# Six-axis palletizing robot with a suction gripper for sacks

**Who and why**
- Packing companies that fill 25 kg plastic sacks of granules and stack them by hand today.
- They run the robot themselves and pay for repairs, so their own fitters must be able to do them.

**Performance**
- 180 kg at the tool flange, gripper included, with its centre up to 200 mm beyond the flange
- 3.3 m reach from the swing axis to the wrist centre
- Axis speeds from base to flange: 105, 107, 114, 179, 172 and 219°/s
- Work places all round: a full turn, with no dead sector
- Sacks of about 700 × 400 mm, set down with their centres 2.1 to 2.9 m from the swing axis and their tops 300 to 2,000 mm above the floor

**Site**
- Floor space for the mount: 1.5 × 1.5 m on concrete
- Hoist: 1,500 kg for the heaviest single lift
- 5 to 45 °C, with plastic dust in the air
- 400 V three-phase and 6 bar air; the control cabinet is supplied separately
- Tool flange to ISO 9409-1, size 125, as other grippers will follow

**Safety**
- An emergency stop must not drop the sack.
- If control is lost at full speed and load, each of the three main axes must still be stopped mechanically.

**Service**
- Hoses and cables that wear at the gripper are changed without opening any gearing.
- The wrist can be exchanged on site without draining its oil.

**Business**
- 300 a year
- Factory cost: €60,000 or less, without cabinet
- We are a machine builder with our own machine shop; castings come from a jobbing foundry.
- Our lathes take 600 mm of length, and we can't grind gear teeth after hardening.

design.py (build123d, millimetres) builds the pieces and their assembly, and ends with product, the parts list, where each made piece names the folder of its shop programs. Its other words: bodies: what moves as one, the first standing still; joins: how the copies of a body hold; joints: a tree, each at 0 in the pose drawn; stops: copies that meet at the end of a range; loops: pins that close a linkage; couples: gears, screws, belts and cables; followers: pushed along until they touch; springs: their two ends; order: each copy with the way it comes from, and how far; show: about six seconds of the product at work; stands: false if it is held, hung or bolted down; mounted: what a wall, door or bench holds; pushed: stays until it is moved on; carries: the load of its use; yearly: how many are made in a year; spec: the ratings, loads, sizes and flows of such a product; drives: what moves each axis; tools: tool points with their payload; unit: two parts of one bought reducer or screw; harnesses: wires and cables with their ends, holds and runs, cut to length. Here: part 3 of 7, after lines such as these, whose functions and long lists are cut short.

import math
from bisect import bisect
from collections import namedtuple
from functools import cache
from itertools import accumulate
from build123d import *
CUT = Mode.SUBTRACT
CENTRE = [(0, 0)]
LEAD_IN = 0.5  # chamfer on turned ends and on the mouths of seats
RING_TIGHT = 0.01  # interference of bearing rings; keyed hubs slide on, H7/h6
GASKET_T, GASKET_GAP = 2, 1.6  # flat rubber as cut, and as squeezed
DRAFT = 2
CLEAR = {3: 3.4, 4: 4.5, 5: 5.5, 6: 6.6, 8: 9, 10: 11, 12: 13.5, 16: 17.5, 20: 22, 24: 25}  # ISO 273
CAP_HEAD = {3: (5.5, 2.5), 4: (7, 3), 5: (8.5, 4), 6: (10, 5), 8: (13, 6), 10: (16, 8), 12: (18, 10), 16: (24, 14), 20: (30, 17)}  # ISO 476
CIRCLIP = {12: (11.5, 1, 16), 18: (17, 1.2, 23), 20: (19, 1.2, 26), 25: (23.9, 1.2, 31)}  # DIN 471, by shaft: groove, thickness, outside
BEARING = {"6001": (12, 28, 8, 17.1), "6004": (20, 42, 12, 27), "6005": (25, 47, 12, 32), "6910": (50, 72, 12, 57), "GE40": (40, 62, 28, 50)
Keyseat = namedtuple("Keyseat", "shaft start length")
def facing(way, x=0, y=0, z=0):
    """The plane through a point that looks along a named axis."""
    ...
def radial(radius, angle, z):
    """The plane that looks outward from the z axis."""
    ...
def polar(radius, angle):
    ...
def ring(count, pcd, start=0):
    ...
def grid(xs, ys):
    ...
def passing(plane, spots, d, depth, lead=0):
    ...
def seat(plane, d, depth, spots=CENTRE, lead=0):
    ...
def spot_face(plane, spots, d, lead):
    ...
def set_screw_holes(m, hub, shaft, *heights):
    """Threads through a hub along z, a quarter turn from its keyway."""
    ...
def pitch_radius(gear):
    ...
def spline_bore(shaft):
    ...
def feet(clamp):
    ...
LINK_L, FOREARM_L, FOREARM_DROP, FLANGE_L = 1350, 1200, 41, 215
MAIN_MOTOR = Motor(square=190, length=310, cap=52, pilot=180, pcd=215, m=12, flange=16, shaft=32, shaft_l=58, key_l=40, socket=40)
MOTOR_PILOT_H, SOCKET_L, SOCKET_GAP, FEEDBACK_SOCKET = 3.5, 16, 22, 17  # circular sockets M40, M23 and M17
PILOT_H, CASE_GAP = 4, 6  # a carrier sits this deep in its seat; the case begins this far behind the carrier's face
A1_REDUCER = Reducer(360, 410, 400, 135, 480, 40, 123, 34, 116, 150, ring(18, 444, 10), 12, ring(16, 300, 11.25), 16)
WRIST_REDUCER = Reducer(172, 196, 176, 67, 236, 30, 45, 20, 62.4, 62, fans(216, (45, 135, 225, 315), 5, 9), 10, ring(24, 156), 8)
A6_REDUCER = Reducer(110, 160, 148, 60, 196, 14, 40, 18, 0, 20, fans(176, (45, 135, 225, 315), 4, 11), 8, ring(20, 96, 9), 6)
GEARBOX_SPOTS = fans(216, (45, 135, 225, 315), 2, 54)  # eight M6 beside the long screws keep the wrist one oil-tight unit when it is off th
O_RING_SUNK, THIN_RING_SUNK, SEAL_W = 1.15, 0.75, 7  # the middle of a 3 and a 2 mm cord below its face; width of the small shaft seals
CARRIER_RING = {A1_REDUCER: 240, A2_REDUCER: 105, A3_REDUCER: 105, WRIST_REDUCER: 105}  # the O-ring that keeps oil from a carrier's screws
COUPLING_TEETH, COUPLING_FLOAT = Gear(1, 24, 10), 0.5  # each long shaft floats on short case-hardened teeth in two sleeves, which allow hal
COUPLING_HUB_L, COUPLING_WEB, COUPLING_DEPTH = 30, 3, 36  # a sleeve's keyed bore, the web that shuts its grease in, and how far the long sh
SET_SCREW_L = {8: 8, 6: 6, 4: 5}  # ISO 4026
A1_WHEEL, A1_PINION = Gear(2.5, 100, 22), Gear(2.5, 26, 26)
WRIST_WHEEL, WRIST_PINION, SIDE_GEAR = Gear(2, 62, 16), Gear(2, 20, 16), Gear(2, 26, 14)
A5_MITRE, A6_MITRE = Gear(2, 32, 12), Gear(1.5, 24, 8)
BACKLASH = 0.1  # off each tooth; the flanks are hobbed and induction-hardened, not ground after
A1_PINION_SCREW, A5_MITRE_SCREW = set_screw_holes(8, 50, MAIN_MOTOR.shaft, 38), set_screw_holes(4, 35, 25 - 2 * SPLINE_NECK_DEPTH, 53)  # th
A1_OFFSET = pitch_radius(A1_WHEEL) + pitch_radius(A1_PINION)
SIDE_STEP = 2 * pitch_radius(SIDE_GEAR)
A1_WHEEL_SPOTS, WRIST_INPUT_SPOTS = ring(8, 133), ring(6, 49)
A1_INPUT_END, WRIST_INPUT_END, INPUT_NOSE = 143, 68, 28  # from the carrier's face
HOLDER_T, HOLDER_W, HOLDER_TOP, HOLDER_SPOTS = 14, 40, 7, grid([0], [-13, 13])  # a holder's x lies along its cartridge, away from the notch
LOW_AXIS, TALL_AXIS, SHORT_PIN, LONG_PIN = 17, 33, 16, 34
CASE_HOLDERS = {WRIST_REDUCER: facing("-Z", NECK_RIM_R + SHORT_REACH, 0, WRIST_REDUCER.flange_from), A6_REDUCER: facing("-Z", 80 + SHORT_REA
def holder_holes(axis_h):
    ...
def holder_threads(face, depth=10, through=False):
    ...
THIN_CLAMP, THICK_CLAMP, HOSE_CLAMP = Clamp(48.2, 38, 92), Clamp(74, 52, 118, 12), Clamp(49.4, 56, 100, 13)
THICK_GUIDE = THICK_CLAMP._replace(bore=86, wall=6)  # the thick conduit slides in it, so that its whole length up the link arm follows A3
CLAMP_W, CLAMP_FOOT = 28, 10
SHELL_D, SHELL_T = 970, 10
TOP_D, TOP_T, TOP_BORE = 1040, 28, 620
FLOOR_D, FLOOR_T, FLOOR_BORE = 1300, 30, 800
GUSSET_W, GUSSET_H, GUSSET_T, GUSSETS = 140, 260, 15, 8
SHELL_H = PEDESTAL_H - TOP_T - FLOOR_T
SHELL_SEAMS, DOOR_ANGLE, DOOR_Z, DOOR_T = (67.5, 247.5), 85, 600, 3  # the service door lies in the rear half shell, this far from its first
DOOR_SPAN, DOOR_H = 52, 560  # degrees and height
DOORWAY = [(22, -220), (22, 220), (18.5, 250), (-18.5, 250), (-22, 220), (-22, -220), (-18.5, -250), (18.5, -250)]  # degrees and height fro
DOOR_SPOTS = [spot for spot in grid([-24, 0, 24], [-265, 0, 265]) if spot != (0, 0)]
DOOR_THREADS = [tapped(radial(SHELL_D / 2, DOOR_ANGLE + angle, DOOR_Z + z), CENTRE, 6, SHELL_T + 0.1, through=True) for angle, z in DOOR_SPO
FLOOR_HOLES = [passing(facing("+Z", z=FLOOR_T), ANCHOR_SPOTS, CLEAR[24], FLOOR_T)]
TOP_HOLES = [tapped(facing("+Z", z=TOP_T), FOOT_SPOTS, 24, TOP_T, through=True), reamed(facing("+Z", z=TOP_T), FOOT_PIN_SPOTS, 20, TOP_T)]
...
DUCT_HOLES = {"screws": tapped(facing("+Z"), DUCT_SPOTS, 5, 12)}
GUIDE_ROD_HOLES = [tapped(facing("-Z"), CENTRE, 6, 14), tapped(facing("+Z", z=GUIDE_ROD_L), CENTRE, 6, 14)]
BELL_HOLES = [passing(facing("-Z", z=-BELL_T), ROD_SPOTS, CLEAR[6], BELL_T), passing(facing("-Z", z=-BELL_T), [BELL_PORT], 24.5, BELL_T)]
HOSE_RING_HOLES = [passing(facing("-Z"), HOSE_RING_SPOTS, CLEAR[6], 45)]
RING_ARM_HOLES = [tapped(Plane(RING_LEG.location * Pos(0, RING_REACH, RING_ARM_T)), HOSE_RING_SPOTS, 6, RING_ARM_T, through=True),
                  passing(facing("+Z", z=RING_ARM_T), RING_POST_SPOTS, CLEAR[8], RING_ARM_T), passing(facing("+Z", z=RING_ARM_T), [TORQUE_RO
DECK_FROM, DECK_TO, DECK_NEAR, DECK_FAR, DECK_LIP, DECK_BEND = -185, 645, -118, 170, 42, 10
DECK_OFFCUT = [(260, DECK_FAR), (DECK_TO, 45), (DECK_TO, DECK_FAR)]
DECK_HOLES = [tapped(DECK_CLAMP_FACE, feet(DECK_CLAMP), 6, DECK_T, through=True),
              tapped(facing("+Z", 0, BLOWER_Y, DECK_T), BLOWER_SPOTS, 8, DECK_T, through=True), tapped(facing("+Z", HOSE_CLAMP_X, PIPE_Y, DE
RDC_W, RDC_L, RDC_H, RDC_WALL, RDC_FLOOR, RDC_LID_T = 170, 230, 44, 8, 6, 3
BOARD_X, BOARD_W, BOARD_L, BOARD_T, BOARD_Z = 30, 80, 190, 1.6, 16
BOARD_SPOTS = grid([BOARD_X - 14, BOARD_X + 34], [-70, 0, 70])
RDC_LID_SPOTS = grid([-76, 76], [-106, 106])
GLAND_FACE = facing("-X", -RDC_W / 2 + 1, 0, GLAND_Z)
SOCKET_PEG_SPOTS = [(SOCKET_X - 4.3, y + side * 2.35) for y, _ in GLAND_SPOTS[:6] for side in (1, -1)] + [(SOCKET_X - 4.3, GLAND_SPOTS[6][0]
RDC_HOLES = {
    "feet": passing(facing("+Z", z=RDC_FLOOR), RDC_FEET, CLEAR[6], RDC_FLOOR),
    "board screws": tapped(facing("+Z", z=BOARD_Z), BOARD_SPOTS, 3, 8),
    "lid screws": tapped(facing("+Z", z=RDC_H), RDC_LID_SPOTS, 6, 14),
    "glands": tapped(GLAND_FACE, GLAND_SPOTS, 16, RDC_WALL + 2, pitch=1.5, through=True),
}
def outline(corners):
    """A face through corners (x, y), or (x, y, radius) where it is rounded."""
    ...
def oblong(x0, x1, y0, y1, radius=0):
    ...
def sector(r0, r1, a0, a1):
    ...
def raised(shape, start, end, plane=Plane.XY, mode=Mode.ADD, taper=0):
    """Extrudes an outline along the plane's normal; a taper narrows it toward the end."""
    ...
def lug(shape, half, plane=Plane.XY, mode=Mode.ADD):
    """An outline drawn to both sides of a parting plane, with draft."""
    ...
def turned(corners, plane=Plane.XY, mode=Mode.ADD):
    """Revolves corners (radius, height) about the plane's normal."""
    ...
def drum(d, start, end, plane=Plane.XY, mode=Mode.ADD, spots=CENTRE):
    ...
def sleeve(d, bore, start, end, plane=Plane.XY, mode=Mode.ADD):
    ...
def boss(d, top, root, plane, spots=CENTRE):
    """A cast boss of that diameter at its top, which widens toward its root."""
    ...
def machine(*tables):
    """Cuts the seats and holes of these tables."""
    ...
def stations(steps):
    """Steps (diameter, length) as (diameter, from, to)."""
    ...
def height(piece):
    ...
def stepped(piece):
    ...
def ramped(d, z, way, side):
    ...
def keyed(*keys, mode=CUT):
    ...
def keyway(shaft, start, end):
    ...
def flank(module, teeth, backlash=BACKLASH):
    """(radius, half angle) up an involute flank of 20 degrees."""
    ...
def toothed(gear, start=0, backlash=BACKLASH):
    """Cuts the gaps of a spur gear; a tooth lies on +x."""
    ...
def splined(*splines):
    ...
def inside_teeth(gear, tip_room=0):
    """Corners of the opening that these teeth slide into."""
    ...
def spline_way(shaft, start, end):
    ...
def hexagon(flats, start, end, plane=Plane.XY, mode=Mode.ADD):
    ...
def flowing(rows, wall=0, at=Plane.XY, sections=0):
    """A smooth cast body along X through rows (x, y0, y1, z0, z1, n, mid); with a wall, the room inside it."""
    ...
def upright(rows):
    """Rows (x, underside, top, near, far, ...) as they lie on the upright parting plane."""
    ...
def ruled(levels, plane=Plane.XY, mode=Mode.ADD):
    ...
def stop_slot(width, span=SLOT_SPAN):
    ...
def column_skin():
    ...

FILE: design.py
@cache
def column_core():
    with BuildPart() as core:
        rows = [(PIVOT_X + 46, *BEAM_ROWS[1][1:]), *BEAM_ROWS[2:]]
        ruled([(x, oblong(near + COLUMN_WALL, far - COLUMN_WALL, z0 + COLUMN_WALL, z1 - COLUMN_WALL, 48)) for x, z0, z1, near, far, *_ in rows], facing("+X"))
        raised(oblong(-92, 90, 392, 432, 18), 190, 280, facing("+X"))
        drum(444, -200, 200, SHOULDER, CUT)
        raised(sector(FIN_WAY[0], FIN_WAY[1] + COLUMN_WALL, FIN_WAY[2] - 4, FIN_WAY[3]), FIN_WAY_FLOOR - COLUMN_WALL, 100, SHOULDER_NEAR, CUT)
        drum(470, A1_FACE, COLUMN_FLOOR + 6, mode=CUT)
        raised(oblong(*TRUNK_WINDOW_Y, TRUNK_FACE.origin.Z + 2, 580, 14), -300, -60, facing("+X"))
        drum(116, GEAR_ROOF - 10, COLUMN_FLOOR + 8)
        drum(100, 40, 170, facing("+Y", 215, 0, 570))
        drum(272, A1_FACE - 30, GEAR_ROOF)
        drum(A1_REDUCER.tail - 10, A1_FACE - 30, A1_FACE + 10)
        raised(sector(100, 192, -38, 52), A1_FACE, GEAR_ROOF)
        drum(80, A1_FACE - 30, A1_MOTOR_Z + 6, spots=[(0, A1_OFFSET)])
    return core.part


def make_column():
    with BuildPart() as column:
        add(column_skin())
        add(column_core(), mode=CUT)
        raised(oblong(-A1_PAD_HALF - 30, A1_PAD_HALF + 30, A1_OFFSET - A1_PAD_NEAR, A1_OFFSET + 123, 30), A1_MOTOR_Z, A1_MOTOR_Z + 16, mode=CUT)
        machine(COLUMN_UNDER, COLUMN_TOP, COLUMN_NEAR, COLUMN_FAR, COLUMN_JIG)
    return column.part


@cache
def link_skin():
    with BuildPart() as skin:
        flowing(LINK_ROWS)
        turned(SHOULDER_HUB, facing("+Y"))
        turned(ELBOW_HUB, facing("+Y", LINK_L))
        turned([(0, EAR_Y), (EAR_D / 2, EAR_Y, 10), (EAR_D / 2, LUG_Y - 6, 16), (0, LUG_Y)], facing("+Y", EYE_X, 0, EYE_Z))
        fin = [(195, FIN_Y[0] - 20), (FIN_R[1], FIN_Y[0] + 14, 8), (FIN_R[1], FIN_Y[1], 6), (FIN_R[0], FIN_Y[1]), (FIN_R[0], A2_FACE - 2), (195, A2_FACE - 2)]
        revolve(Rot(0, FIN_ANGLES[0], 0) * outline(fin), Axis.Y, FIN_ANGLES[1] - FIN_ANGLES[0])
        lug(oblong(LINK_L - 228, LINK_L - 176, -220, -140, 6), 38)
        for face in LINK_CLAMP_FACES:
            x, y = face.origin.X, face.origin.Y
            lug(oblong(x - 20, x + 20, y - 5, y + 45, 5), 72)
    return skin.part


@cache
def link_core():
    with BuildPart() as core:
        flowing(LINK_ROWS[3:-3], LINK_WALL)
        drum(420, MOUTH_FLOOR, 0, facing("+Y"), CUT)
        drum(340, UPPER_MOUTH_FLOOR, 0, facing("+Y", LINK_L), CUT)
        drum(EAR_D + 4, EAR_Y, 0, facing("+Y", EYE_X, 0, EYE_Z), CUT)
        for x, y in zip(BULKHEADS, CABLE_WAY_Y):
            raised(oblong(-500, 0, -250, 250), x, x + BULKHEAD_T, facing("+X"), CUT)
            drum(CABLE_WAY_D, x - 5, x + BULKHEAD_T + 5, facing("+X", y=y))
        raised(LOWER_MOUTH, -MOUTH_FLOOR, 420, facing("-Y"))
        drum(UPPER_MOUTH_D, -UPPER_MOUTH_FLOOR, 460, facing("-Y", LINK_L))
        drum(EAR_D - 26, -EAR_Y, 420, facing("-Y", EYE_X, 0, EYE_Z))
        drum(150, -UPPER_MOUTH_FLOOR + 30, 460, facing("-Y", LINK_L - 72))
        fork = [(-120, EYE_Z - 100), (EYE_X + 10, EYE_Z - 100), (EYE_X + 52, EYE_Z - 46, 20), (EYE_X + 190, EYE_Z + 30), (EYE_X + 190, EYE_Z + 80), (-120, EYE_Z + 80)]
        raised(fork, -BALANCER_Y - FORK_CAST_HALF, -BALANCER_Y + FORK_CAST_HALF, facing("-Y"))
        for side in ("+Y", "-Y"):
            drum(FORK_PAD_D, FORK_HALF - FORK_STOCK, FORK_CAST_HALF, facing(side, EYE_X, BALANCER_Y, EYE_Z), CUT)
    return core.part

def make_link_arm():
    with BuildPart() as link:
        add(link_skin())
        add(link_core(), mode=CUT)
        for face in LINK_CLAMP_FACES:
            raised(oblong(-22, 22, -80, 80), 0, 8, face, CUT)
        drum(FORK_PAD_D + 2, -FORK_HALF, FORK_HALF, facing("+Y", EYE_X, BALANCER_Y, EYE_Z), CUT)
        machine(LINK_INNER, LINK_OUTER, LINK_JIG)
    return link.part


def forearm_pads():
    """Pads on the forearm's back: x, half length, height, and how far they reach to the near and the far side."""
    return [*((x, 22, DECK_PAD_Z, 40, 40) for x in DECK_PADS), (THIN_FACE.origin.X, 58, THIN_FACE.origin.Z, 74, 10), (DRESS_FACE.origin.X, 46, DRESS_FACE.origin.Z, 84, 10)]


@cache
def forearm_skin():
    with BuildPart() as skin:
        flowing(upright(FOREARM_ROWS), 0, BEAM_PLANE, FOREARM_SECTIONS)
        boss(284, PILOT_H - A3_SEAT, 40, facing("-Y"))
        boss(262, A3_MOTOR_Y, 40, facing("+Y"))
        boss(HATCH_D, 0, -60, HATCH_FACE)
        raised(sector(*A3_LUG_R, *A3_LUG_ANGLES), 0, -A3_LUG_Y, facing("-Y"))
        for x, half, z, near, far in forearm_pads():
            for end in (near, -far):
                raised(oblong(x - half, x + half, z - 110, z + 4, 5), 0, end, facing("-Y"), taper=1)
    return skin.part


@cache
def forearm_core():
    with BuildPart() as core:
        flowing(upright(FOREARM_ROWS), FOREARM_WALL, BEAM_PLANE, FOREARM_SECTIONS)
        drum(600, 1, -25, REAR_FACE, CUT)
        drum(600, 1, -36, NOSE_FACE, CUT)
        drum(256, -A3_SEAT - 34, 140, facing("-Y"), CUT)
        drum(250, A3_MOTOR_Y - 32, 140, facing("+Y"), CUT)
        for x in DECK_PADS:
            raised(oblong(x - 24, x + 24, -34, 34, 10), DECK_PAD_Z - 34, DECK_PAD_Z, mode=CUT)
        drum(MAIN_MOTOR.pilot - 8, 60, A3_MOTOR_Y + 30, facing("+Y"))
        drum(HATCH_BORE, -70, 30, HATCH_FACE)
        drum(80, -30, 40, REAR_FACE, spots=SHAFT_SPOTS)
        drum(190, -40, 60, NOSE_FACE)
        drum(42, -40, 60, NOSE_FACE, spots=SHAFT_SPOTS)
    return core.part


def make_forearm():
    with BuildPart() as forearm:
        add(forearm_skin())
        add(forearm_core(), mode=CUT)
        for x, half, z, *_ in forearm_pads():
            raised(oblong(x - half - 1, x + half + 1, -100, 100), z, z + 10, mode=CUT)
        machine(FOREARM_NEAR, FOREARM_FAR, FOREARM_REAR, FOREARM_NOSE, FOREARM_TOP, FOREARM_JIG)
    return forearm.part


@cache
def gearbox_core():
    with BuildPart() as core:
        drum(WRIST_REDUCER.tail - 6, GEARBOX_X + 22, A4_FACE + 30, facing("+X"))
        drum(62, GEARBOX_X, BULKHEAD_X, facing("+X"), CUT, SHAFT_SPOTS)
        drum(PINION_POCKET_D, BULKHEAD_X, A4_FACE + 30, facing("+X"), spots=SHAFT_SPOTS)
        drum(36, GEARBOX_X - 30, BULKHEAD_X, facing("+X"), spots=SHAFT_SPOTS)
        drum(42, GEARBOX_X - 30, BULKHEAD_X, facing("+X"))
    return core.part


@cache
def gearbox_ring_line(offset=0):
    """The face inside the middle line of the gearbox's O-ring, or inside a line that far beside it."""
    with BuildSketch(mode=Mode.PRIVATE) as line:
        Circle(GEARBOX_RING_R + offset)
        with Locations(*SHAFT_SPOTS):
            Circle(GEARBOX_RING_SWING + offset)
        fillet([v for v in line.vertices() if abs(v.Y) > 1], 12 - offset)
    return line.face()


def make_wrist_gear_housing():
    groove = (gearbox_ring_line(GEARBOX_GROOVE_W / 2) - gearbox_ring_line(-GEARBOX_GROOVE_W / 2)).face()
    with BuildPart() as housing:
        drum(WRIST_REDUCER.flange, GEARBOX_X, A4_FACE, facing("+X"))
        drum(NOSE_SPIGOT, GEARBOX_X - PILOT_H, GEARBOX_X, facing("+X"))
        add(gearbox_core(), mode=CUT)
        raised(groove, A4_FACE - 2 * O_RING_SUNK, A4_FACE, facing("+X"), CUT)
        sleeve(WRIST_REDUCER.flange + 1, WRIST_REDUCER.flange - 2, GEARBOX_SEAM_X, GEARBOX_SEAM_X + 2, facing("+X"), CUT)
        machine(GEARBOX_FRONT, GEARBOX_REAR, GEARBOX_JIG)
    return housing.part


@cache
def body_skin():
    with BuildPart() as skin:
        flowing(NECK_ROWS)
        turned(NECK_FLANGE, facing("+X"))
        turned(WRIST_HEAD, facing("+Y"))
        boss(NECK_BOSS_D, 0, -14, NECK_BOSS)
        x, y, _ = A5_HOLDER.origin
        lug(oblong(x - 10, x + 10, y - 2, y + 14, 2), HOLDER_W / 2)
    return skin.part


@cache
def body_core():
    with BuildPart() as core:
        turned([(0, A4_SEAT - 40), (33, A4_SEAT - 40), (33, -198), (38, -193), (36, -20), (0, -20)], facing("+X"))
        turned([(0, -90), (SUPPORT_CORE_D / 2, -90), (SUPPORT_CORE_D / 2, -31), (46, -29, 4), (46, 80), (0, 80)], facing("+Y"))
    return core.part


def make_wrist_body():
    with BuildPart() as body:
        add(body_skin())
        add(body_core(), mode=CUT)
        machine(BODY_REAR, BODY_FAR, BODY_NEAR, BODY_JIG)
    return body.part


@cache
def hand_skin():
    with BuildPart() as skin:
        turned(HAND_CONE, facing("+X"))
        raised([(66, -2), (90, -36, 20), (135, -48), (135, 48), (90, 36, 20), (66, 2)], -A5_FACE + 4, -CHEEK_IN + 4, facing("-Y"))
        turned(FORK_GAP, facing("+Y"), CUT)
        raised(OVAL, -CHEEK_IN, -CHEEK_OUT, facing("-Y"))
        raised(FAR_CHEEK, A5_SEAT + CASE_GAP, A5_FACE, facing("+Y"))
    return skin.part


@cache
def hand_core():
    with BuildPart() as core:
        raised(GEAR_POCKET, -GEAR_FLOOR, -CHEEK_OUT + 30, facing("-Y"))
        drum(44, -4, -GEAR_FLOOR, facing("-Y", 2 * SIDE_STEP))
        drum(44, -CHEEK_IN - 5, -GEAR_FLOOR, facing("-Y"))
        drum(43, 2 * SIDE_STEP, A6_FACE + 30, facing("+X"))
    return core.part


def make_swing_housing():
    with BuildPart() as housing:
        add(hand_skin())
        add(hand_core(), mode=CUT)
        machine(HAND_NEAR, HAND_FAR, HAND_FRONT, HAND_JIG)
    return housing.part


@cache
def cover_skin():
    with BuildPart() as skin:
        raised(OVAL, 0, COVER_H, taper=DRAFT)
        fillet(skin.edges().group_by(Axis.Z)[-1], 15)
        raised(COVER_POCKET, 0, COVER_H - 12, mode=CUT, taper=5)
    return skin.part


def make_oval_cover():
    with BuildPart() as cover:
        add(cover_skin())
        machine(COVER_HOLES)
    return cover.part


def make_wrist_cap():
    with BuildPart() as cap:
        turned(CAP)
        machine(CAP_HOLES)
    return cap.part


@cache
def box_skin():
    with BuildPart() as skin:
        x, y = RDC_W / 2, RDC_L / 2
        raised(oblong(-x - 2, x + 1, -y - 1, y + 1, 10), 0, RDC_H, taper=1.5)
        raised(oblong(RDC_WALL - x, x - RDC_WALL, RDC_WALL - y, y - RDC_WALL, 6), RDC_H, RDC_FLOOR, mode=CUT, taper=DRAFT)
        boss(13, RDC_H, 2, Plane.XY, RDC_LID_SPOTS)
        boss(7, BOARD_Z, 2, Plane.XY, BOARD_SPOTS)
    return skin.part


def make_resolver_box():
    with BuildPart() as box:
        add(box_skin())
        raised(oblong(-RDC_L, RDC_L, -RDC_H, RDC_H), 0, 5, GLAND_FACE, CUT)
        machine(RDC_HOLES)
    return box.part


# ---------------------------------------------------------------- turned pieces, shafts and gears

def round_piece(blank, holes=(), keys=(), splines=()):
    with BuildPart() as piece:
        stepped(blank)
        keyed(*keys)
        splined(*splines)
        if holes:
            machine(holes)
    return piece.part


def spur_gear(blank, gear, start=0, shaft=0, holes=(), keys=(), broached=keyway):
    with BuildPart() as piece:
        add(round_piece(blank, holes, keys))
        toothed(gear, start)
        if shaft:
            broached(shaft, 0, height(blank))
    return piece.part


def make_cable_tube():
    with BuildPart() as tube:
        add(round_piece(CABLE_TUBE, CABLE_TUBE_HOLES))
        ramped(CABLE_TUBE.outside[1][0], height(CABLE_TUBE), -1, 1)
        bore, rim = CABLE_TUBE.inside[0][0] / 2, TUBE_MOUTH_R + 1
        turned([(0, -1), (bore + rim, -1), (bore + rim, 0), (bore, 0, TUBE_MOUTH_R), (bore, rim), (0, rim)], mode=CUT)
    return tube.part


def make_clamp_post():
    return round_piece(CLAMP_POST)


def make_deck_post():
    return round_piece(DECK_POST)


def make_a1_wheel():
    return spur_gear(A1_WHEEL_BLANK, A1_WHEEL, holes=A1_WHEEL_HOLES)


def make_a1_pinion():
    return spur_gear(A1_PINION_BLANK, A1_PINION, shaft=MAIN_MOTOR.shaft, holes=[A1_PINION_SCREW])


def make_a3_shaft():
    return round_piece(A3_SHAFT, keys=A3_SHAFT_KEYS)


def make_shaft_tube():
    return annulus(SHAFT_TUBE_D, SHAFT_TUBE_D - 2 * SHAFT_TUBE_WALL, SHAFT_TUBE_L, SHAFT_TUBE_HOLES)


def make_shaft_end():
    return spur_gear(SHAFT_END, COUPLING_TEETH)


def make_a4_pinion():
    return spur_gear(PINION_SHAFTS["A4"], WRIST_PINION, A4_WHEEL_X - PINION_END, keys=[PINION_KEY])


def make_a5_pinion():
    return spur_gear(PINION_SHAFTS["A5"], WRIST_PINION, A5_WHEEL_X - PINION_END, keys=[PINION_KEY])


def make_a4_wheel():
    return spur_gear(A4_WHEEL_BLANK, WRIST_WHEEL, holes=A4_WHEEL_HOLES)


def make_a5_wheel():
    return spur_gear(A5_WHEEL_BLANK, WRIST_WHEEL, shaft=25, broached=spline_way)


def make_a5_tube():
    return round_piece(A5_TUBE, splines=TUBE_SPLINES)


def make_a5_shaft():
    return round_piece(A5_SHAFT, A5_SHAFT_HOLES, splines=[A5_SHAFT_SPLINE])


def make_a6_shaft():
    return round_piece(A6_SHAFT, keys=[INNER_KEY], splines=[INNER_SPLINE])


def make_neck_sleeve():
    return round_piece(NECK_SLEEVE)


def make_trunnion():
    return round_piece(TRUNNION, TRUNNION_HOLES)


def make_cross_shaft():
    return round_piece(CROSS_SHAFT, splines=CROSS_SHAFT_SPLINES)


def make_side_gear():
    return spur_gear(SIDE_GEAR_BLANK, SIDE_GEAR, height(SIDE_GEAR_BLANK) - SIDE_GEAR.width, shaft=12, broached=spline_way)


def make_idler():
    return spur_gear(IDLER_BLANK, SIDE_GEAR)


def make_idler_pin():
    return round_piece(IDLER_PIN)


def make_tool_flange():
    return round_piece(TOOL_FLANGE, FLANGE_HOLES)


def gauge_holder(axis_h):
    with BuildPart() as holder:
        Box(HOLDER_T, HOLDER_W, axis_h + HOLDER_TOP, align=(Align.CENTER, Align.CENTER, Align.MIN))
        machine(holder_holes(axis_h))
    return holder.part


def make_gauge_holder():
    return gauge_holder(LOW_AXIS)


def make_tall_gauge_holder():
    return gauge_holder(TALL_AXIS)


# ---------------------------------------------------------------- balancer

def eye_seats(width):
    return {"bearing seat": seat(facing("+Z", z=width), 62, width / 2 + EYE_RING_HALF), "shoulder": spot_face(facing("+Z"), CENTRE, 56, width / 2 - EYE_RING_HALF)}


def balancer_eye(corners, width, holes=()):
    with BuildPart() as eye:
        raised(corners, 0, width)
        machine(eye_seats(width), holes)
        sleeve(*EYE_CLIP[:2], 0, EYE_GROOVE_W, Plane.XY.offset(width / 2 + EYE_RING_HALF), CUT)
    return eye.part


def make_rear_eye():
    return balancer_eye(REAR_EYE, REAR_EYE_W)


def make_rod_eye():
    return balancer_eye(ROD_EYE, ROD_EYE_W, ROD_EYE_HOLES)


def make_cylinder_base():
    return round_piece(CYLINDER_BASE)


def make_barrel():
    with BuildPart() as barrel:
        add(round_piece(BARREL, [BREATHER_HOLE]))
        ramped(CYLINDER_BORE, height(BARREL), -1, -1)
    return barrel.part


def make_head_nut():
    return round_piece(HEAD_NUT, HEAD_NUT_HOLES)


def make_cylinder_head():
    with BuildPart() as head:
        stepped(CYLINDER_HEAD)
        for flat in HEAD_FLATS:
            raised(oblong(-MANIFOLD_W, MANIFOLD_W, -MANIFOLD_L / 2 - 1, MANIFOLD_L), 0, 10, flat, CUT)
        machine(*HEAD_HOLES)
    return head.part


def make_piston():
    return round_piece(PISTON)


def make_piston_rod():
    with BuildPart() as rod:
        drum(ROD_D, 0, ROD_L)
        ramped(ROD_D, 0, 1, 1)
        ramped(ROD_D, ROD_L, -1, 1)
        machine(ROD_HOLES)
    return rod.part


def manifold(high, holes):
    with BuildPart() as block:
        Box(MANIFOLD_W, MANIFOLD_L, high, align=(Align.CENTER, Align.CENTER, Align.MIN))
        for row in holes.values():
            machine([row])
    return block.part


def make_upper_manifold():
    return manifold(UPPER_MANIFOLD_H, UPPER_MANIFOLD_HOLES)


def make_lower_manifold():
    return manifold(LOWER_MANIFOLD_H, LOWER_MANIFOLD_HOLES)


def make_feed_pipe():
    return round_piece(FEED_PIPE)

def make_rear_pin():
    return round_piece(REAR_PIN, REAR_PIN_HOLES)


def make_front_pin():
    return round_piece(FRONT_PIN, [*FRONT_PIN_HOLES, FRONT_PIN_PULLER])


def make_pin_spacer():
    return round_piece(PIN_SPACER)


# ---------------------------------------------------------------- plate and sheet

def annulus(d, bore, thickness, holes=()):
    with BuildPart() as plate:
        with BuildSketch():
            Circle(d / 2)
            Circle(bore / 2, mode=CUT)
        extrude(amount=thickness)
        if holes:
            machine(holes)
    return plate.part


def make_retainer():
    return annulus(RETAINER_D, CLEAR[12], RETAINER_T)


def make_floor_plate():
    return annulus(FLOOR_D, FLOOR_BORE, FLOOR_T, FLOOR_HOLES)


def make_top_plate():
    return annulus(TOP_D, TOP_BORE, TOP_T, TOP_HOLES)


def make_pedestal_shell():
    with BuildPart() as shell:
        raised(sector(SHELL_D / 2 - SHELL_T, SHELL_D / 2, 0, 180), 0, SHELL_H)
    return shell.part


def make_rear_shell():
    with BuildPart() as shell:
        add(make_pedestal_shell())
        ruled([(r, [(r * math.tan(math.radians(angle)), z) for angle, z in DOORWAY]) for r in (SHELL_D / 4, SHELL_D)], radial(0, DOOR_ANGLE, DOOR_Z), CUT)
        machine(DOOR_THREADS)
    return shell.part


def make_pedestal_door():
    with BuildPart() as door:
        raised(sector(SHELL_D / 2, SHELL_D / 2 + DOOR_T, 0, DOOR_SPAN), 0, DOOR_H)
        machine([passing(radial(SHELL_D / 2 + DOOR_T, DOOR_SPAN / 2 + angle, DOOR_H / 2 + z), CENTRE, CLEAR[6], DOOR_T + 1) for angle, z in DOOR_SPOTS])
    return door.part


def make_cable_tray():
    quarter = [(TRAY_REACH, TRAY_TIP, 10), (TRAY_TIP, TRAY_REACH, 10)]
    half = quarter + [(-y, x, r) for x, y, r in quarter]
    with BuildPart() as tray:
        raised(half + [(-x, -y, r) for x, y, r in half], 0, TRAY_T)
        raised(oblong(*TRAY_WINDOW, 40), 0, TRAY_T, mode=CUT)
        drum(CLEAR[5], 0, TRAY_T, mode=CUT, spots=TRAY_SPOTS)
    return tray.part


def make_gusset():
    with BuildPart() as gusset:
        raised([(20, 0), (GUSSET_W, 0), (GUSSET_W, 20), (20, GUSSET_H), (0, GUSSET_H), (0, 20)], 0, GUSSET_T)
    return gusset.part


def make_stop_plate():
    with BuildPart() as plate:
        with BuildSketch() as plan:
            add(sector(*STOP_PLATE_RADII, *STOP_PLATE_SPAN))
            fillet(plan.vertices().sort_by_distance((0, 0, 0))[:2], STOP_PLATE_CORNERS[0])
            fillet(plan.vertices().sort_by_distance((0, 0, 0))[-2:], STOP_PLATE_CORNERS[1])
        extrude(amount=STOP_PLATE_T)
        raised(stop_slot(STOP_SLOT), 0, STOP_PLATE_T, mode=CUT)
        drum(CLEAR[16], 0, STOP_PLATE_T, mode=CUT, spots=STOP_PLATE_SPOTS)
        machine(STOP_PLATE_HOLES)
    return plate.part


def stop_tongue():
    return STOP_HEAD.inverse() * stop_slot(TONGUE_W, TONGUE_SPAN)


@cache
def make_trailing_stop():
    """One head, with a tongue for each slot; turned over, it is the other head."""
    side, body, tips = STOP_HEAD_W / 2, STOP_HEAD_H / 2, STOP_HEAD_H / 2 + TONGUE_H
    back, front = (side * math.tan(math.radians(mitre)) for mitre in (TUBE_MITRE, BUFFER_MITRE))
    plan = [(-side, back), (side, -back), (side, STOP_HEAD_T + front), (-side, STOP_HEAD_T - front)]
    with BuildPart() as head:
        raised(plan, -body, body)
        raised(stop_tongue(), -tips, tips)
        raised(plan, -tips, tips, mode=Mode.INTERSECT)
    return head.part


def make_crush_tube():
    with BuildPart() as tube:
        sleeve(CRUSH_TUBE_D, CRUSH_TUBE_D - 2 * CRUSH_TUBE_WALL, 0, CRUSH_TUBE_L)
        machine(CRUSH_TUBE_HOLES)
    return tube.part


def stop_lug_plan():
    with BuildSketch() as plan:
        add(sector(*STOP_LUG_FOOT))
        add(outline(oblong(STOP_LUG_FOOT[0] + 10, STOP_LUG_TIP, -STOP_LUG_HALF, STOP_LUG_HALF, 2)))
        fillet(plan.vertices().sort_by(Axis.X)[:4], 3)
        fillet(plan.vertices().sort_by_distance((STOP_LUG_FOOT[1], 0, 0))[:2], 5)
    return plan.face()


def stop_tooth():
    """What stands above the lug's seat: the tooth in the case's scallop, and all that lies outside the case."""
    rim, half = A1_REDUCER.flange / 2, SCALLOP_W / 2 - 0.2
    side = [(rim - SCALLOP_DEPTH + 2, half, 2), (rim + 5, half, 5), (rim + 5, 30, 2), (300, 30, 2)]
    return outline(side + [(x, -y, r) for x, y, r in side[::-1]])


def make_stop_lug():
    with BuildPart() as block:
        raised(stop_lug_plan(), 0, STOP_LUG_T)
        raised(stop_tooth(), STOP_LUG_T, STOP_LUG_H)
        raised(stop_lug_plan(), 0, STOP_LUG_H, mode=Mode.INTERSECT)
        machine([STOP_LUG_RECESSES], STOP_LUG_HOLES)
    return block.part


def make_keeper():
    with BuildPart() as keeper:
        with BuildSketch():
            SlotOverall(KEEPER_L, KEEPER_W)
        extrude(amount=KEEPER_T)
        drum(IDLER_PIN.outside[2][0] + 0.5, 0, KEEPER_T, mode=CUT)
        drum(CLEAR[5], 0, KEEPER_T, mode=CUT, spots=ring(2, KEEPER_SPAN))
    return keeper.part


def make_cover_gasket():
    with BuildPart() as gasket:
        raised(OVAL, 0, GASKET_T)
        for pocket in (GEAR_POCKET, COVER_POCKET):
            raised(pocket, 0, GASKET_T, mode=CUT)
        drum(CLEAR[6], 0, GASKET_T, mode=CUT, spots=COVER_SPOTS)
    return gasket.part


def panel_blank(thickness):
    raised(oblong(-PANEL_W / 2, PANEL_W / 2, -PANEL_H / 2, PANEL_H / 2, 8), 0, thickness)
    drum(CLEAR[6], 0, thickness, mode=CUT, spots=PANEL_SPOTS)


def make_connector_panel():
    with BuildPart() as panel:
        panel_blank(PANEL_T)
        with BuildSketch(), Locations(MOTOR_SOCKET_AT):
            RectangleRounded(*MOTOR_SOCKET_HOLE, 3)
        extrude(amount=PANEL_T, mode=CUT)
        machine(PANEL_HOLES)
    return panel.part


def make_panel_gasket():
    with BuildPart() as gasket:
        panel_blank(GASKET_T)
        raised(oblong(*PANEL_WINDOW, 10), 0, GASKET_T, mode=CUT)
    return gasket.part


def angle_section(thickness, bend, across, down):
    """A right-angled bend: its outer corner at the origin, one leg along +x, the other along -y."""
    return [(0, 0, bend + thickness), (across, 0), (across, -thickness), (thickness, -thickness, bend), (thickness, -down), (0, -down)]


def make_cable_bracket():
    with BuildPart() as bracket:
        raised(angle_section(BRACKET_T, BRACKET_BEND, BRACKET_L, BRACKET_DROP), -BRACKET_W / 2, BRACKET_W / 2, facing("+X"))
        drum(CLEAR[10], 0, BRACKET_T, facing("+Y", z=SIDE_PAD_Z - BRACKET_TOP), CUT, SIDE_PAD_SPOTS)
        machine(BRACKET_HOLES)
    return bracket.part


def make_guide_plate():
    with BuildPart() as plate:
        raised([(-18, -76, 12), (18, -76, 12), (46, -22, 30), (46, 22, 30), (18, 76, 12), (-18, 76, 12), (-46, 22, 30), (-46, -22, 30)], 0, GUIDE_T)
        drum(GUIDE_BORE, 0, GUIDE_T, mode=CUT)
        drum(CLEAR[6], 0, GUIDE_T, mode=CUT, spots=GUIDE_SPOTS)
    return plate.part


def make_clamp_spacer():
    with BuildPart() as spacer:
        raised(oblong(-18, 18, -76, 76, 5), 0, CLAMP_SPACER_T)
        machine(CLAMP_SPACER_HOLES)
    return spacer.part


def make_dress_plate():
    with BuildPart() as plate:
        raised([(-44, 18, 8), (-86, -84, 10), (-72, -120, 10), (66, -70, 10), (44, 18, 8)], 0, DRESS_T)
        drum(CLEAR[8], 0, DRESS_T, mode=CUT, spots=DRESS_SPOTS)
        machine(DRESS_HOLES)
    return plate.part


def make_hatch():
    with BuildPart() as hatch:
        drum(HATCH_D, 0, HATCH_T)
        drum(CLEAR[6], 0, HATCH_T, mode=CUT, spots=HATCH_SPOTS)
        drum(HATCH_HOLE, 0, HATCH_T, mode=CUT, spots=HATCH_HOLE_SPOTS)
    return hatch.part


def lid_blank(thickness):
    raised(oblong(1 - RDC_W / 2, RDC_W / 2, -RDC_L / 2, RDC_L / 2, 9), 0, thickness)
    drum(CLEAR[6], 0, thickness, mode=CUT, spots=RDC_LID_SPOTS)


def make_resolver_lid():
    with BuildPart() as lid:
        lid_blank(RDC_LID_T)
    return lid.part


def make_lid_gasket():
    x, y, corner = RDC_W / 2 - RDC_WALL, RDC_L / 2 - RDC_WALL, 14
    half = [(x - corner, -y), (x, corner - y), (x, y - corner), (x - corner, y)]
    with BuildPart() as gasket:
        lid_blank(GASKET_T)
        raised(half + [(-u, -v) for u, v in half], 0, GASKET_T, mode=CUT)
    return gasket.part


def make_resolver_board():
    with BuildPart() as board:
        raised(oblong(BOARD_X - BOARD_W / 2, BOARD_X + BOARD_W / 2, -BOARD_L / 2, BOARD_L / 2), 0, BOARD_T)
        drum(3.2, 0, BOARD_T, mode=CUT, spots=BOARD_SPOTS)
        drum(3, 0, BOARD_T, mode=CUT, spots=SOCKET_PEG_SPOTS)
    return board.part


def make_blower_deck():
    with BuildPart() as deck:
        raised(angle_section(DECK_T, DECK_BEND, DECK_FAR - DECK_NEAR, DECK_LIP), -DECK_TO, -DECK_FROM, facing("-X", y=DECK_NEAR))
        raised(DECK_OFFCUT, 0, DECK_T, mode=CUT)
        drum(CLEAR[10], 0, DECK_T, mode=CUT, spots=DECK_SPOTS)
        machine(DECK_HOLES)
    return deck.part


# ---------------------------------------------------------------- gripper

def make_stem_flange():
    return round_piece(STEM_FLANGE, STEM_FLANGE_HOLES)


def make_stem_tube():
    return annulus(STEM_D, STEM_D - 2 * STEM_WALL, STEM_L + 8)


def make_stem_foot():
    return round_piece(STEM_FOOT, STEM_FOOT_HOLES)


def make_gripper_frame():
    with BuildPart() as frame:
        raised(FRAME_OUTLINE, 0, FRAME_T)
        drum(44, 0, FRAME_T, mode=CUT, spots=grid([-BELL_X, BELL_X], [BELL_PORT[1]]))
        drum(CLEAR[8], 0, FRAME_T, mode=CUT, spots=ROTOR_SPOTS)
        drum(MAIN_HOSE.way + 2, 0, FRAME_T, mode=CUT, spots=[MAIN_PORT])
        machine(FRAME_HOLES)
    return frame.part


def duct_outline(inset=0):
    return oblong(inset - DUCT_L / 2, DUCT_L / 2 - inset, DUCT_Y + inset - DUCT_W / 2, DUCT_Y + DUCT_W / 2 - inset, 12 * bool(inset))


def make_distributor():
    with BuildPart() as duct:
        raised(duct_outline(), -DUCT_H, 0)
        raised(duct_outline(DUCT_WALL), -DUCT_DEPTH, 0, mode=CUT)
        machine(DUCT_HOLES)
    return duct.part


def make_distributor_gasket():
    with BuildPart() as gasket:
        raised(duct_outline(), 0, GASKET_T)
        raised(duct_outline(DUCT_WALL), 0, GASKET_T, mode=CUT)
        drum(CLEAR[5], 0, GASKET_T, mode=CUT, spots=DUCT_SPOTS)
    return gasket.part


def other_face(corners, thickness):
    """The corners of a sheet's right face, from those of its left."""
    points, out = [Vector(c[:2]) for c in corners], []
    normals = [(b - a).normalized().cross(Vector(0, 0, 1)) for a, b in zip(points, points[1:])]
    for point, corner, before, after in zip(points, corners, [normals[0], *normals], [*normals, normals[-1]]):
        x, y, _ = point + (before + after) * (thickness / (1 + before.dot(after)))
        out.append((x, y, *(radius + math.copysign(thickness, before.cross(after).Z) for radius in corner[2:])))
    return out


def make_suction_bell():
    with BuildPart() as bell:
        turned(BELL_INSIDE + other_face(BELL_INSIDE, BELL_T)[::-1])
        machine(BELL_HOLES)
    return bell.part


def make_bell_rim():
    return annulus(RIM_D, RIM_BORE, RIM_T)


def make_suction_lip():
    return annulus(LIP_D, LIP_BORE, LIP_T)


def make_guide_rod():
    return round_piece(GUIDE_ROD, GUIDE_ROD_HOLES)


def make_guide_bush():
    return round_piece(GUIDE_BUSH)


def make_collar():
    return annulus(COLLAR_D, CLEAR[6], COLLAR_T)


def make_bell_spring():
    return annulus(SPRING_D, SPRING_D - 2 * SPRING_WIRE, SPRING_L)


def make_hose_ring():
    return round_piece(HOSE_RING, HOSE_RING_HOLES)


def make_ring_arm():
    with BuildPart() as arm:
        raised(RING_ARM_ROOT, 0, RING_ARM_T)
        revolve(facing("-Y", y=RING_BEND_Y) * outline(oblong(-RING_ARM_HALF, RING_ARM_HALF, 0, RING_ARM_T)), Axis((0, RING_BEND_Y, -RING_BEND_R), (-1, 0, 0)), RING_TILT)
        raised(RING_ARM_TIP, 0, RING_ARM_T, RING_LEG)
        drum(HOSE_CLAMP.bore + 4, 0, RING_ARM_T, RING_LEG, CUT, [(0, RING_REACH)])
        machine(RING_ARM_HOLES)
    return arm.part


def make_ring_post():
    return round_piece(RING_POST)


def make_torque_rod():
    return round_piece(TORQUE_ROD, TORQUE_ROD_HOLES)


# ---------------------------------------------------------------- bought: servo motors, the shaft toward +z from the flange

def motor_zones(m):
    """Where stator, brake, the two bearings and the resolver lie along a motor."""
    rear = m.cap - m.length
    return {"stator": (rear + 64, -m.flange - 18), "brake": (rear + 24, rear + 56), "front": (-m.flange - 14, -m.flange), "back": (rear + 6, rear + 20), "resolver": (12 - m.length, 30 - m.length)}


def motor_bore(m):
    return round(0.84 * m.square)


def motor_socket(m, side):
    """The mouth of the power (1) or the feedback (-1) socket."""
    return facing("+X", round(0.3 * m.square) + SOCKET_L, side * SOCKET_GAP, m.cap / 2 - m.length)


@cache
def motor_housing(m):
    half, notch, cap, rear, zones = m.square / 2, round(m.pcd / math.sqrt(8) - m.m - 1), round(0.3 * m.square), m.cap - m.length, motor_zones(m)
    with BuildPart() as housing:
        raised(oblong(-half, half, -half, half, 14), -m.flange, 0)
        drum(m.pilot, 0, MOTOR_PILOT_H)
        for size, start, end in ((half - 2, rear, -m.flange), (half, rear, rear + 30), (half, zones["stator"][0], zones["stator"][1])):
            quarter = [(size, -notch + 8), (size, notch - 8), (size - 8, notch), (notch, notch), (notch, size - 8)]
            raised([(x * c - y * s, x * s + y * c) for c, s in ((1, 0), (0, 1), (-1, 0), (0, -1)) for x, y in quarter], start, end)
        raised(oblong(-cap, cap, -cap, cap, 3), -m.length, rear)
        for side, d in ((1, m.socket), (-1, FEEDBACK_SOCKET)):
            drum(d, -SOCKET_L, 0, motor_socket(m, side))
        drum(motor_bore(m), zones["back"][1], zones["front"][0], mode=CUT)
        drum(2 * m.shaft, 6 - m.length, -m.flange, mode=CUT)
        drum(m.shaft + 0.2, -m.flange, MOTOR_PILOT_H, mode=CUT)
        drum(CLEAR[m.m], -m.flange, 0, mode=CUT, spots=ring(4, m.pcd, 45))
    return housing.part


@cache
def motor_stator(m):
    (start, end), r = motor_zones(m)["stator"], motor_bore(m) / 2
    with BuildPart() as stator:
        sleeve(2 * r, 1.2 * r, start + 20, end - 20)
        turned(oblong(0.6 * r + 3, r - 4, start, end, 5))
    return stator.part


@cache
def motor_rotor(m):
    start, end = motor_zones(m)["stator"]
    with BuildPart() as rotor:
        drum(m.shaft, 10 - m.length, m.shaft_l)
        drum(0.6 * motor_bore(m) - 1.6, start + 20, end - 20)
        keyed(Keyseat(m.shaft, m.shaft_l - m.key_l - 4, m.key_l), mode=Mode.ADD)
    return rotor.part


@cache
def motor_brake(m):
    start, end = motor_zones(m)["brake"]
    with BuildPart() as brake:
        sleeve(motor_bore(m), m.shaft + 1, start, end)
        sleeve(motor_bore(m), motor_bore(m) - 24, end - 11, end - 5, mode=CUT)
    return brake.part


@cache
def motor_ring(m, zone):
    with BuildPart() as part:
        sleeve(2 * m.shaft, m.shaft + 0.1, *motor_zones(m)[zone])
    return part.part


# ---------------------------------------------------------------- bought: cycloidal reducers, z from the carrier's face

def reducer_inside(r):
    """Radius of the pin ring, of the main bearings' seat and of the crank circle; the layers from the carrier's hub back."""
    pins = round(0.45 * r.tail)
    span = min(r.length, r.flange_to + 58) - 2 - r.hub
    shares = {"bearing": (0, 0.2), "disc": (0.22, 0.4), "second disc": (0.41, 0.59), "second bearing": (0.61, 0.81), "planets": (0.84, 0.99)}
    return pins, pins - round(span / 6), (r.sun / 2 + pins - 1) / 2, {name: (r.hub + a * span, r.hub + b * span) for name, (a, b) in shares.items()}


def crank_d(r):
    _, race, circle, _ = reducer_inside(r)
    return round(min(race - circle, circle - r.sun / 2) * 0.9)


def seal_d(r):
    return r.carrier + round((r.body - r.carrier) * 0.6)


@cache
def reducer_case(r):
    pins, tail = reducer_inside(r)[0], r.tail / 2
    with BuildPart() as case:
        turned([(seal_d(r) / 2, CASE_GAP), (r.body / 2 - 1, CASE_GAP), (r.body / 2, CASE_GAP + 1), (r.body / 2, r.flange_from), (r.flange / 2, r.flange_from, 1), (r.flange / 2, r.flange_to), (tail, r.flange_to),
                (tail, r.length - 1), (tail - 1, r.length), (pins, r.length), (pins, r.hub + 0.5), (r.carrier / 2 + 1, r.hub + 0.5), (r.carrier / 2 + 1, CASE_GAP + 8), (seal_d(r) / 2, CASE_GAP + 8)])
        sleeve(r.tail + 11, r.tail + 3, r.flange_to - 2 * O_RING_SUNK, r.flange_to, mode=CUT)
        drum(CLEAR[r.case_m], r.flange_from, r.flange_to, mode=CUT, spots=r.case_spots)
        if r is A1_REDUCER:
            with Locations((0, 0, r.flange_from)), PolarLocations(r.flange / 2, len(r.case_spots)):
                Box(2 * SCALLOP_DEPTH, SCALLOP_W, 2 * SCALLOP_H, mode=CUT)
            machine([A1_NOTCH])
        if r is A6_REDUCER:
            for angle in (90, 180, 270):  # lands between the groups of screws; the gauge holder takes the fourth place
                raised(sector(r.body / 2 - 2, r.flange / 2 - 1, angle - 22, angle + 22), CASE_GAP + 1, r.flange_from)
        if r is WRIST_REDUCER:
            drum(CLEAR[6], r.flange_from, r.flange_to, mode=CUT, spots=GEARBOX_SPOTS)
        if r in CASE_HOLDERS:
            machine([holder_threads(CASE_HOLDERS[r])])
    return case.part


@cache
def reducer_carrier(r):
    _, race, circle, layer = reducer_inside(r)
    pilot = r.carrier / 2
    with BuildPart() as carrier:
        turned([(0, 0), (pilot - 1, 0), (pilot, 1), (pilot, r.hub), (0, r.hub)])
        drum(2 * min(race, r.carrier / 2), *layer["bearing"])
        drum(2 * min(race, r.carrier / 2), *layer["second bearing"])
        drum(crank_d(r), r.hub, layer["second bearing"][1], spots=ring(3, 2 * circle, 60))
        drum(crank_d(r), r.hub + 1, r.length, mode=CUT, spots=ring(3, 2 * circle))
        drum(r.sun + 0.4, r.hub - 1, r.length, mode=CUT)
        if r.bore:
            drum(r.bore, 0, r.hub, mode=CUT)
        if r in CARRIER_RING:
            sleeve(CARRIER_RING[r] + 7, CARRIER_RING[r] - 1, 0, 2 * O_RING_SUNK, mode=CUT)
        drum(r.carrier_m, 0, r.hub - 3, mode=CUT, spots=r.carrier_spots)
    return carrier.part


@cache
def reducer_bearing(r):
    pins, race, _, layer = reducer_inside(r)
    return annulus(2 * pins, 2 * min(race, r.carrier / 2) + 0.1, layer["bearing"][1] - r.hub - 0.6)


@cache
def reducer_disc(r):
    pins, _, circle, layer = reducer_inside(r)
    with BuildPart() as disc:
        sleeve(2 * pins - 1, r.sun + 4, 0, layer["disc"][1] - layer["disc"][0])
        drum(crank_d(r), 0, r.length, mode=CUT, spots=ring(3, 2 * circle))
        drum(crank_d(r) + 4, 0, r.length, mode=CUT, spots=ring(3, 2 * circle, 60))
    return disc.part


@cache
def reducer_crank(r):
    _, _, circle, layer = reducer_inside(r)
    with BuildPart() as crank:
        drum(crank_d(r), r.hub + 1, layer["planets"][1])
        drum(2 * circle - r.sun - 0.6, *layer["planets"])
    return crank.part


@cache
def reducer_seal(r):
    return lip_seal(r.carrier, seal_d(r), 8)

@cache
def reducer_input(r):
    layer = reducer_inside(r)[3]
    with BuildPart() as sun:
        sleeve(r.sun + 3, r.sun - 1, layer["bearing"][1] + 0.1, layer["second bearing"][0] - 0.1)
        if r is A1_REDUCER:
            sleeve(r.sun, r.bore, r.hub, A1_INPUT_END)
            drum(8, A1_INPUT_END - 18, A1_INPUT_END, mode=CUT, spots=A1_WHEEL_SPOTS)
        elif r is WRIST_REDUCER:
            sleeve(r.sun, 36, PILOT_H, WRIST_INPUT_END)
            drum(5, WRIST_INPUT_END - 12, WRIST_INPUT_END, mode=CUT, spots=WRIST_INPUT_SPOTS)
        elif r is A6_REDUCER:
            apex = A6_SEAT - 2 * SIDE_STEP
            shoulder = apex - A6_SHOULDER
            drum(r.sun, r.hub, shoulder)
            drum(12, shoulder, apex - A6_TIP)
            sleeve(13, CIRCLIP[12][0], apex - A6_MITRE_TOE, apex - A6_MITRE_TOE + CLIP_GROOVE_W, mode=CUT)
            splined(A6_INPUT_SPLINE)
        else:
            drum(r.sun, -INPUT_NOSE, r.length - 3)
            drum(MAIN_MOTOR.shaft, -INPUT_NOSE, 24, mode=CUT)
            keyway(MAIN_MOTOR.shaft, -INPUT_NOSE, 24)
    return sun.part


# ---------------------------------------------------------------- bought: standard parts

@cache
def cap_screw(m, length):
    head, key = CAP_HEAD[m]
    with BuildPart() as screw:
        turned([(0, -length), (m / 2 - 0.4, -length), (m / 2, 0.4 - length), (m / 2, 0), (head / 2, 0), (head / 2, 0.9 * m), (0.45 * head, m), (0, m)])
        hexagon(key, 0.45 * m, m, mode=CUT)
    return screw.part


@cache
def set_screw(m):
    length = SET_SCREW_L[m]
    with BuildPart() as screw:
        turned([(0, -length), (m / 2 - 0.5, -length), (m / 2, 0.5 - length), (m / 2, 0), (0, 0)])
        hexagon(m / 2, -0.4 * length, 0, mode=CUT)
    return screw.part


@cache
def hex_bolt(m, length):
    with BuildPart() as bolt:
        drum(m, -length, 0)
        hexagon(1.5 * m, 0, 0.625 * m)
    return bolt.part


@cache
def nut(m, flats, high):
    with BuildPart() as part:
        hexagon(flats, 0, high)
        drum(m, 0, high, mode=CUT)
    return part.part


@cache
def pin(d, start, end):
    with BuildPart() as part:
        drum(d, start, end)
        chamfer(part.edges().filter_by(GeomType.CIRCLE), 0.6)
    return part.part


@cache
def studded(m, reach, flats, *steps, bore=0):
    """A part that screws in by a stud below z = 0: a hexagon, then round steps (diameter, height)."""
    with BuildPart() as part:
        drum(m, -reach, 0)
        if flats:
            hexagon(flats, 0, 6)
        for d, start, end in stations(steps):
            drum(d, start, end)
        if bore:
            drum(bore, -reach, end, mode=CUT)
    return part.part


@cache
def cartridge(pin_l):
    with BuildPart() as part:
        add(studded(8, 8, 12, (12, 14), (14, 10)))
        turned([(0, -pin_l), (1.5, 1.5 - pin_l), (1.5, 0), (0, 0)])
    return part.part


@cache
def washer(d, bore, thickness):
    return annulus(d, bore, thickness)


@cache
def oil_plug():
    with BuildPart() as plug:
        drum(16, -10, 0)
        hexagon(8, -5, 0, mode=CUT)
    return plug.part


@cache
def parallel_key(shaft, length):
    with BuildPart() as key:
        keyed(Keyseat(shaft, 0, length), mode=Mode.ADD)
    return key.part


@cache
def circlip(shaft):
    groove, thickness, d = CIRCLIP[shaft]
    with BuildPart() as clip:
        sleeve(d, groove, 0, thickness)
        raised(oblong(0, d, -1, 1), 0, thickness, mode=CUT)
    return clip.part


@cache
def bore_circlip(groove, inside, thickness):
    with BuildPart() as clip:
        sleeve(groove, inside, 0, thickness)
        raised(oblong(0, groove, -7, 7), 0, thickness, mode=CUT)
    return clip.part


@cache
def inner_ring(size):
    bore, _, width, shoulder = BEARING[size]
    return annulus(shoulder, bore - RING_TIGHT * (size != "GE40"), width)


@cache
def outer_ring(size, width=0):
    _, d, full, shoulder = BEARING[size]
    return annulus(d + RING_TIGHT, shoulder + 0.1, width or full)


@cache
def o_ring(bore, cord):
    with BuildPart() as part:
        Torus((bore + cord) / 2, cord / 2)
    return part.part


def gearbox_o_ring():
    path = gearbox_ring_line().outer_wire()
    with BuildPart() as part:
        with BuildSketch(Plane(path @ 0, z_dir=path % 0)) as cord:
            Circle(1.5)
        sweep(cord.sketch, path)
    return part.part


@cache
def lip_seal(shaft, d, width):
    with BuildPart() as seal:
        turned([(shaft / 2, 0), (d / 2, 0), (d / 2, width), (d / 2 - 1.2, width), ((shaft + d) / 4, width / 2), (shaft / 2 + 1.2, width), (shaft / 2, width)])
    return seal.part


def funnel(bore, size, mouth):
    turned([(0, -size), (bore / 2, -size), (bore / 2 + size, 0), (0, 0)], mouth, CUT)


def coupling_screws(c):
    return [set_screw_holes(c.m, c.d, shaft, side * c.length / 4) for shaft, side in ((c.first, -1), (c.second, 1))]


@cache
def coupling(c):
    """A keyed sleeve coupling about z = 0, the first bore below."""
    with BuildPart() as part:
        drum(c.d, -c.length / 2, c.length / 2)
        for shaft, start, end in ((c.first, -c.length / 2, 1), (c.second, 1, c.length / 2)):
            drum(shaft, start, end, mode=CUT)
            keyway(shaft, start, end)
        funnel(c.first, 1.5, facing("-Z", z=-c.length / 2))
        funnel(c.second, 1.5, facing("+Z", z=c.length / 2))
        machine(coupling_screws(c))
    return part.part


@cache
def toothed_coupling(c, gear):
    """A sleeve about z = 0: keyed below its web; above it a grease room round a thrust button, the inside teeth, the O-ring's bore and a funnel of 20 degrees."""
    mouth, r = c.length / 2, c.second / 2
    web, shaft_end = COUPLING_HUB_L - mouth, mouth - COUPLING_DEPTH
    teeth_from, teeth_to = shaft_end - 3, shaft_end + gear.width + 3
    with BuildPart() as part:
        drum(c.d, -mouth, mouth)
        drum(c.first, -mouth, web, mode=CUT)
        keyway(c.first, -mouth, web)
        drum(c.second, web + COUPLING_WEB, teeth_from, mode=CUT)
        raised(inside_teeth(gear, 0.25 * gear.module), teeth_from, teeth_to, mode=CUT)
        turned([(0, teeth_to), (r, teeth_to), (r, mouth - 5.5), (r + 2, mouth), (0, mouth)], mode=CUT)
        drum(14, web, shaft_end - COUPLING_FLOAT)
        funnel(c.first, 1.5, facing("-Z", z=-mouth))
        machine(coupling_screws(c)[:1])
    return part.part


@cache
def mitre_gear(gear, spline, tip, back, phase, housing=False):
    """One of a mitre pair: its apex at the origin, its shaft's end at z = tip and its back at z = back; phase 0 has a tooth on +x, 0.5 a gap. A housing has the seat of the A6 shaft's bearing."""
    shaft = spline.shaft
    r, slant = pitch_radius(gear), math.sqrt(0.5)
    toe, root = 1 - gear.width * slant / r, 1.25 * gear.module * slant
    side = [polar(*point) for point in flank(gear.module, gear.teeth / slant, 1.5 * BACKLASH)]
    side = [(side[0][0] - 1, side[0][1]), *side[1:]]
    heel = [Vector(r + (u * slant - r), v, r - (u * slant - r)) for u, v in side + [(u, -v) for u, v in side[::-1]]]
    tooth = Solid.make_loft([Wire.make_polygon(heel), Wire.make_polygon([p * toe for p in heel])], ruled=True)
    bore, hub, face = spline_bore(shaft) / 2, shaft / 2 + 5, (toe - 0.01) * (r + root)
    with BuildPart() as mitre:
        turned([(bore, face), ((toe - 0.01) * (r - root), face), (1.01 * (r - root), 1.01 * (r + root)), (r - root - 4, r + root + 4), (hub, r + root + 4), (hub, back - 1), (0.56 * shaft + 1.7, back - 1), (0.56 * shaft + 1.7, back), (bore, back)])
        add([Rot(0, 0, 360 * (k + phase) / gear.teeth) * tooth for k in range(gear.teeth)])
        if gear is A5_MITRE:
            drum(36, 0, A6_SHOULDER, mode=CUT)
        machine([seat(facing("+Z", z=back), shaft, back - tip - spline.length - LEAD_IN)])
        spline_way(shaft, 0, back)
        if housing:
            machine([A5_MITRE_SCREW, seat(facing("-Z", z=A6_SHOULDER), *BEARING["6001"][1:3])])
    return mitre.part


@cache
def conduit_clamp(clamp):
    """A hinged clamp on its foot; the conduit runs along x."""
    rim = clamp.bore / 2 + clamp.wall
    with BuildPart() as part:
        drum(clamp.bore + 2 * clamp.wall, -CLAMP_W / 2, CLAMP_W / 2, facing("+X", z=clamp.height))
        raised(oblong(4 - rim, rim - 4, 0, clamp.height), 2 - CLAMP_W / 2, CLAMP_W / 2 - 2, facing("+X"))
        raised(oblong(-CLAMP_W / 2 - 1, CLAMP_W / 2 + 1, -clamp.span / 2 - 9, clamp.span / 2 + 9, 6), 0, CLAMP_FOOT)
        if clamp in (THICK_CLAMP, THICK_GUIDE, HOSE_CLAMP):  # the knuckle of the hinge, and the latch across from it
            drum(14, 1 - CLAMP_W / 2, CLAMP_W / 2 - 1, facing("+X", 0, rim - 3, clamp.height))
            raised(oblong(-rim - 4, 6 - rim, -12, 18, 2), -8, 8, facing("+X", z=clamp.height))
        drum(clamp.bore, -CLAMP_W, CLAMP_W, facing("+X", z=clamp.height), CUT)
        if clamp is THICK_GUIDE:
            for side, way in ((1, "+X"), (-1, "-X")):
                funnel(clamp.bore, 3, facing(way, side * CLAMP_W / 2, 0, clamp.height))
        drum(CLEAR[6], 0, CLAMP_FOOT, mode=CUT, spots=feet(clamp))
    return part.part


@cache
def grommet(hole, bore, sheet):
    with BuildPart() as part:
        sleeve(hole + 6, bore, -3, sheet + 3)
        sleeve(hole + 8, hole, 0, sheet, mode=CUT)
    return part.part
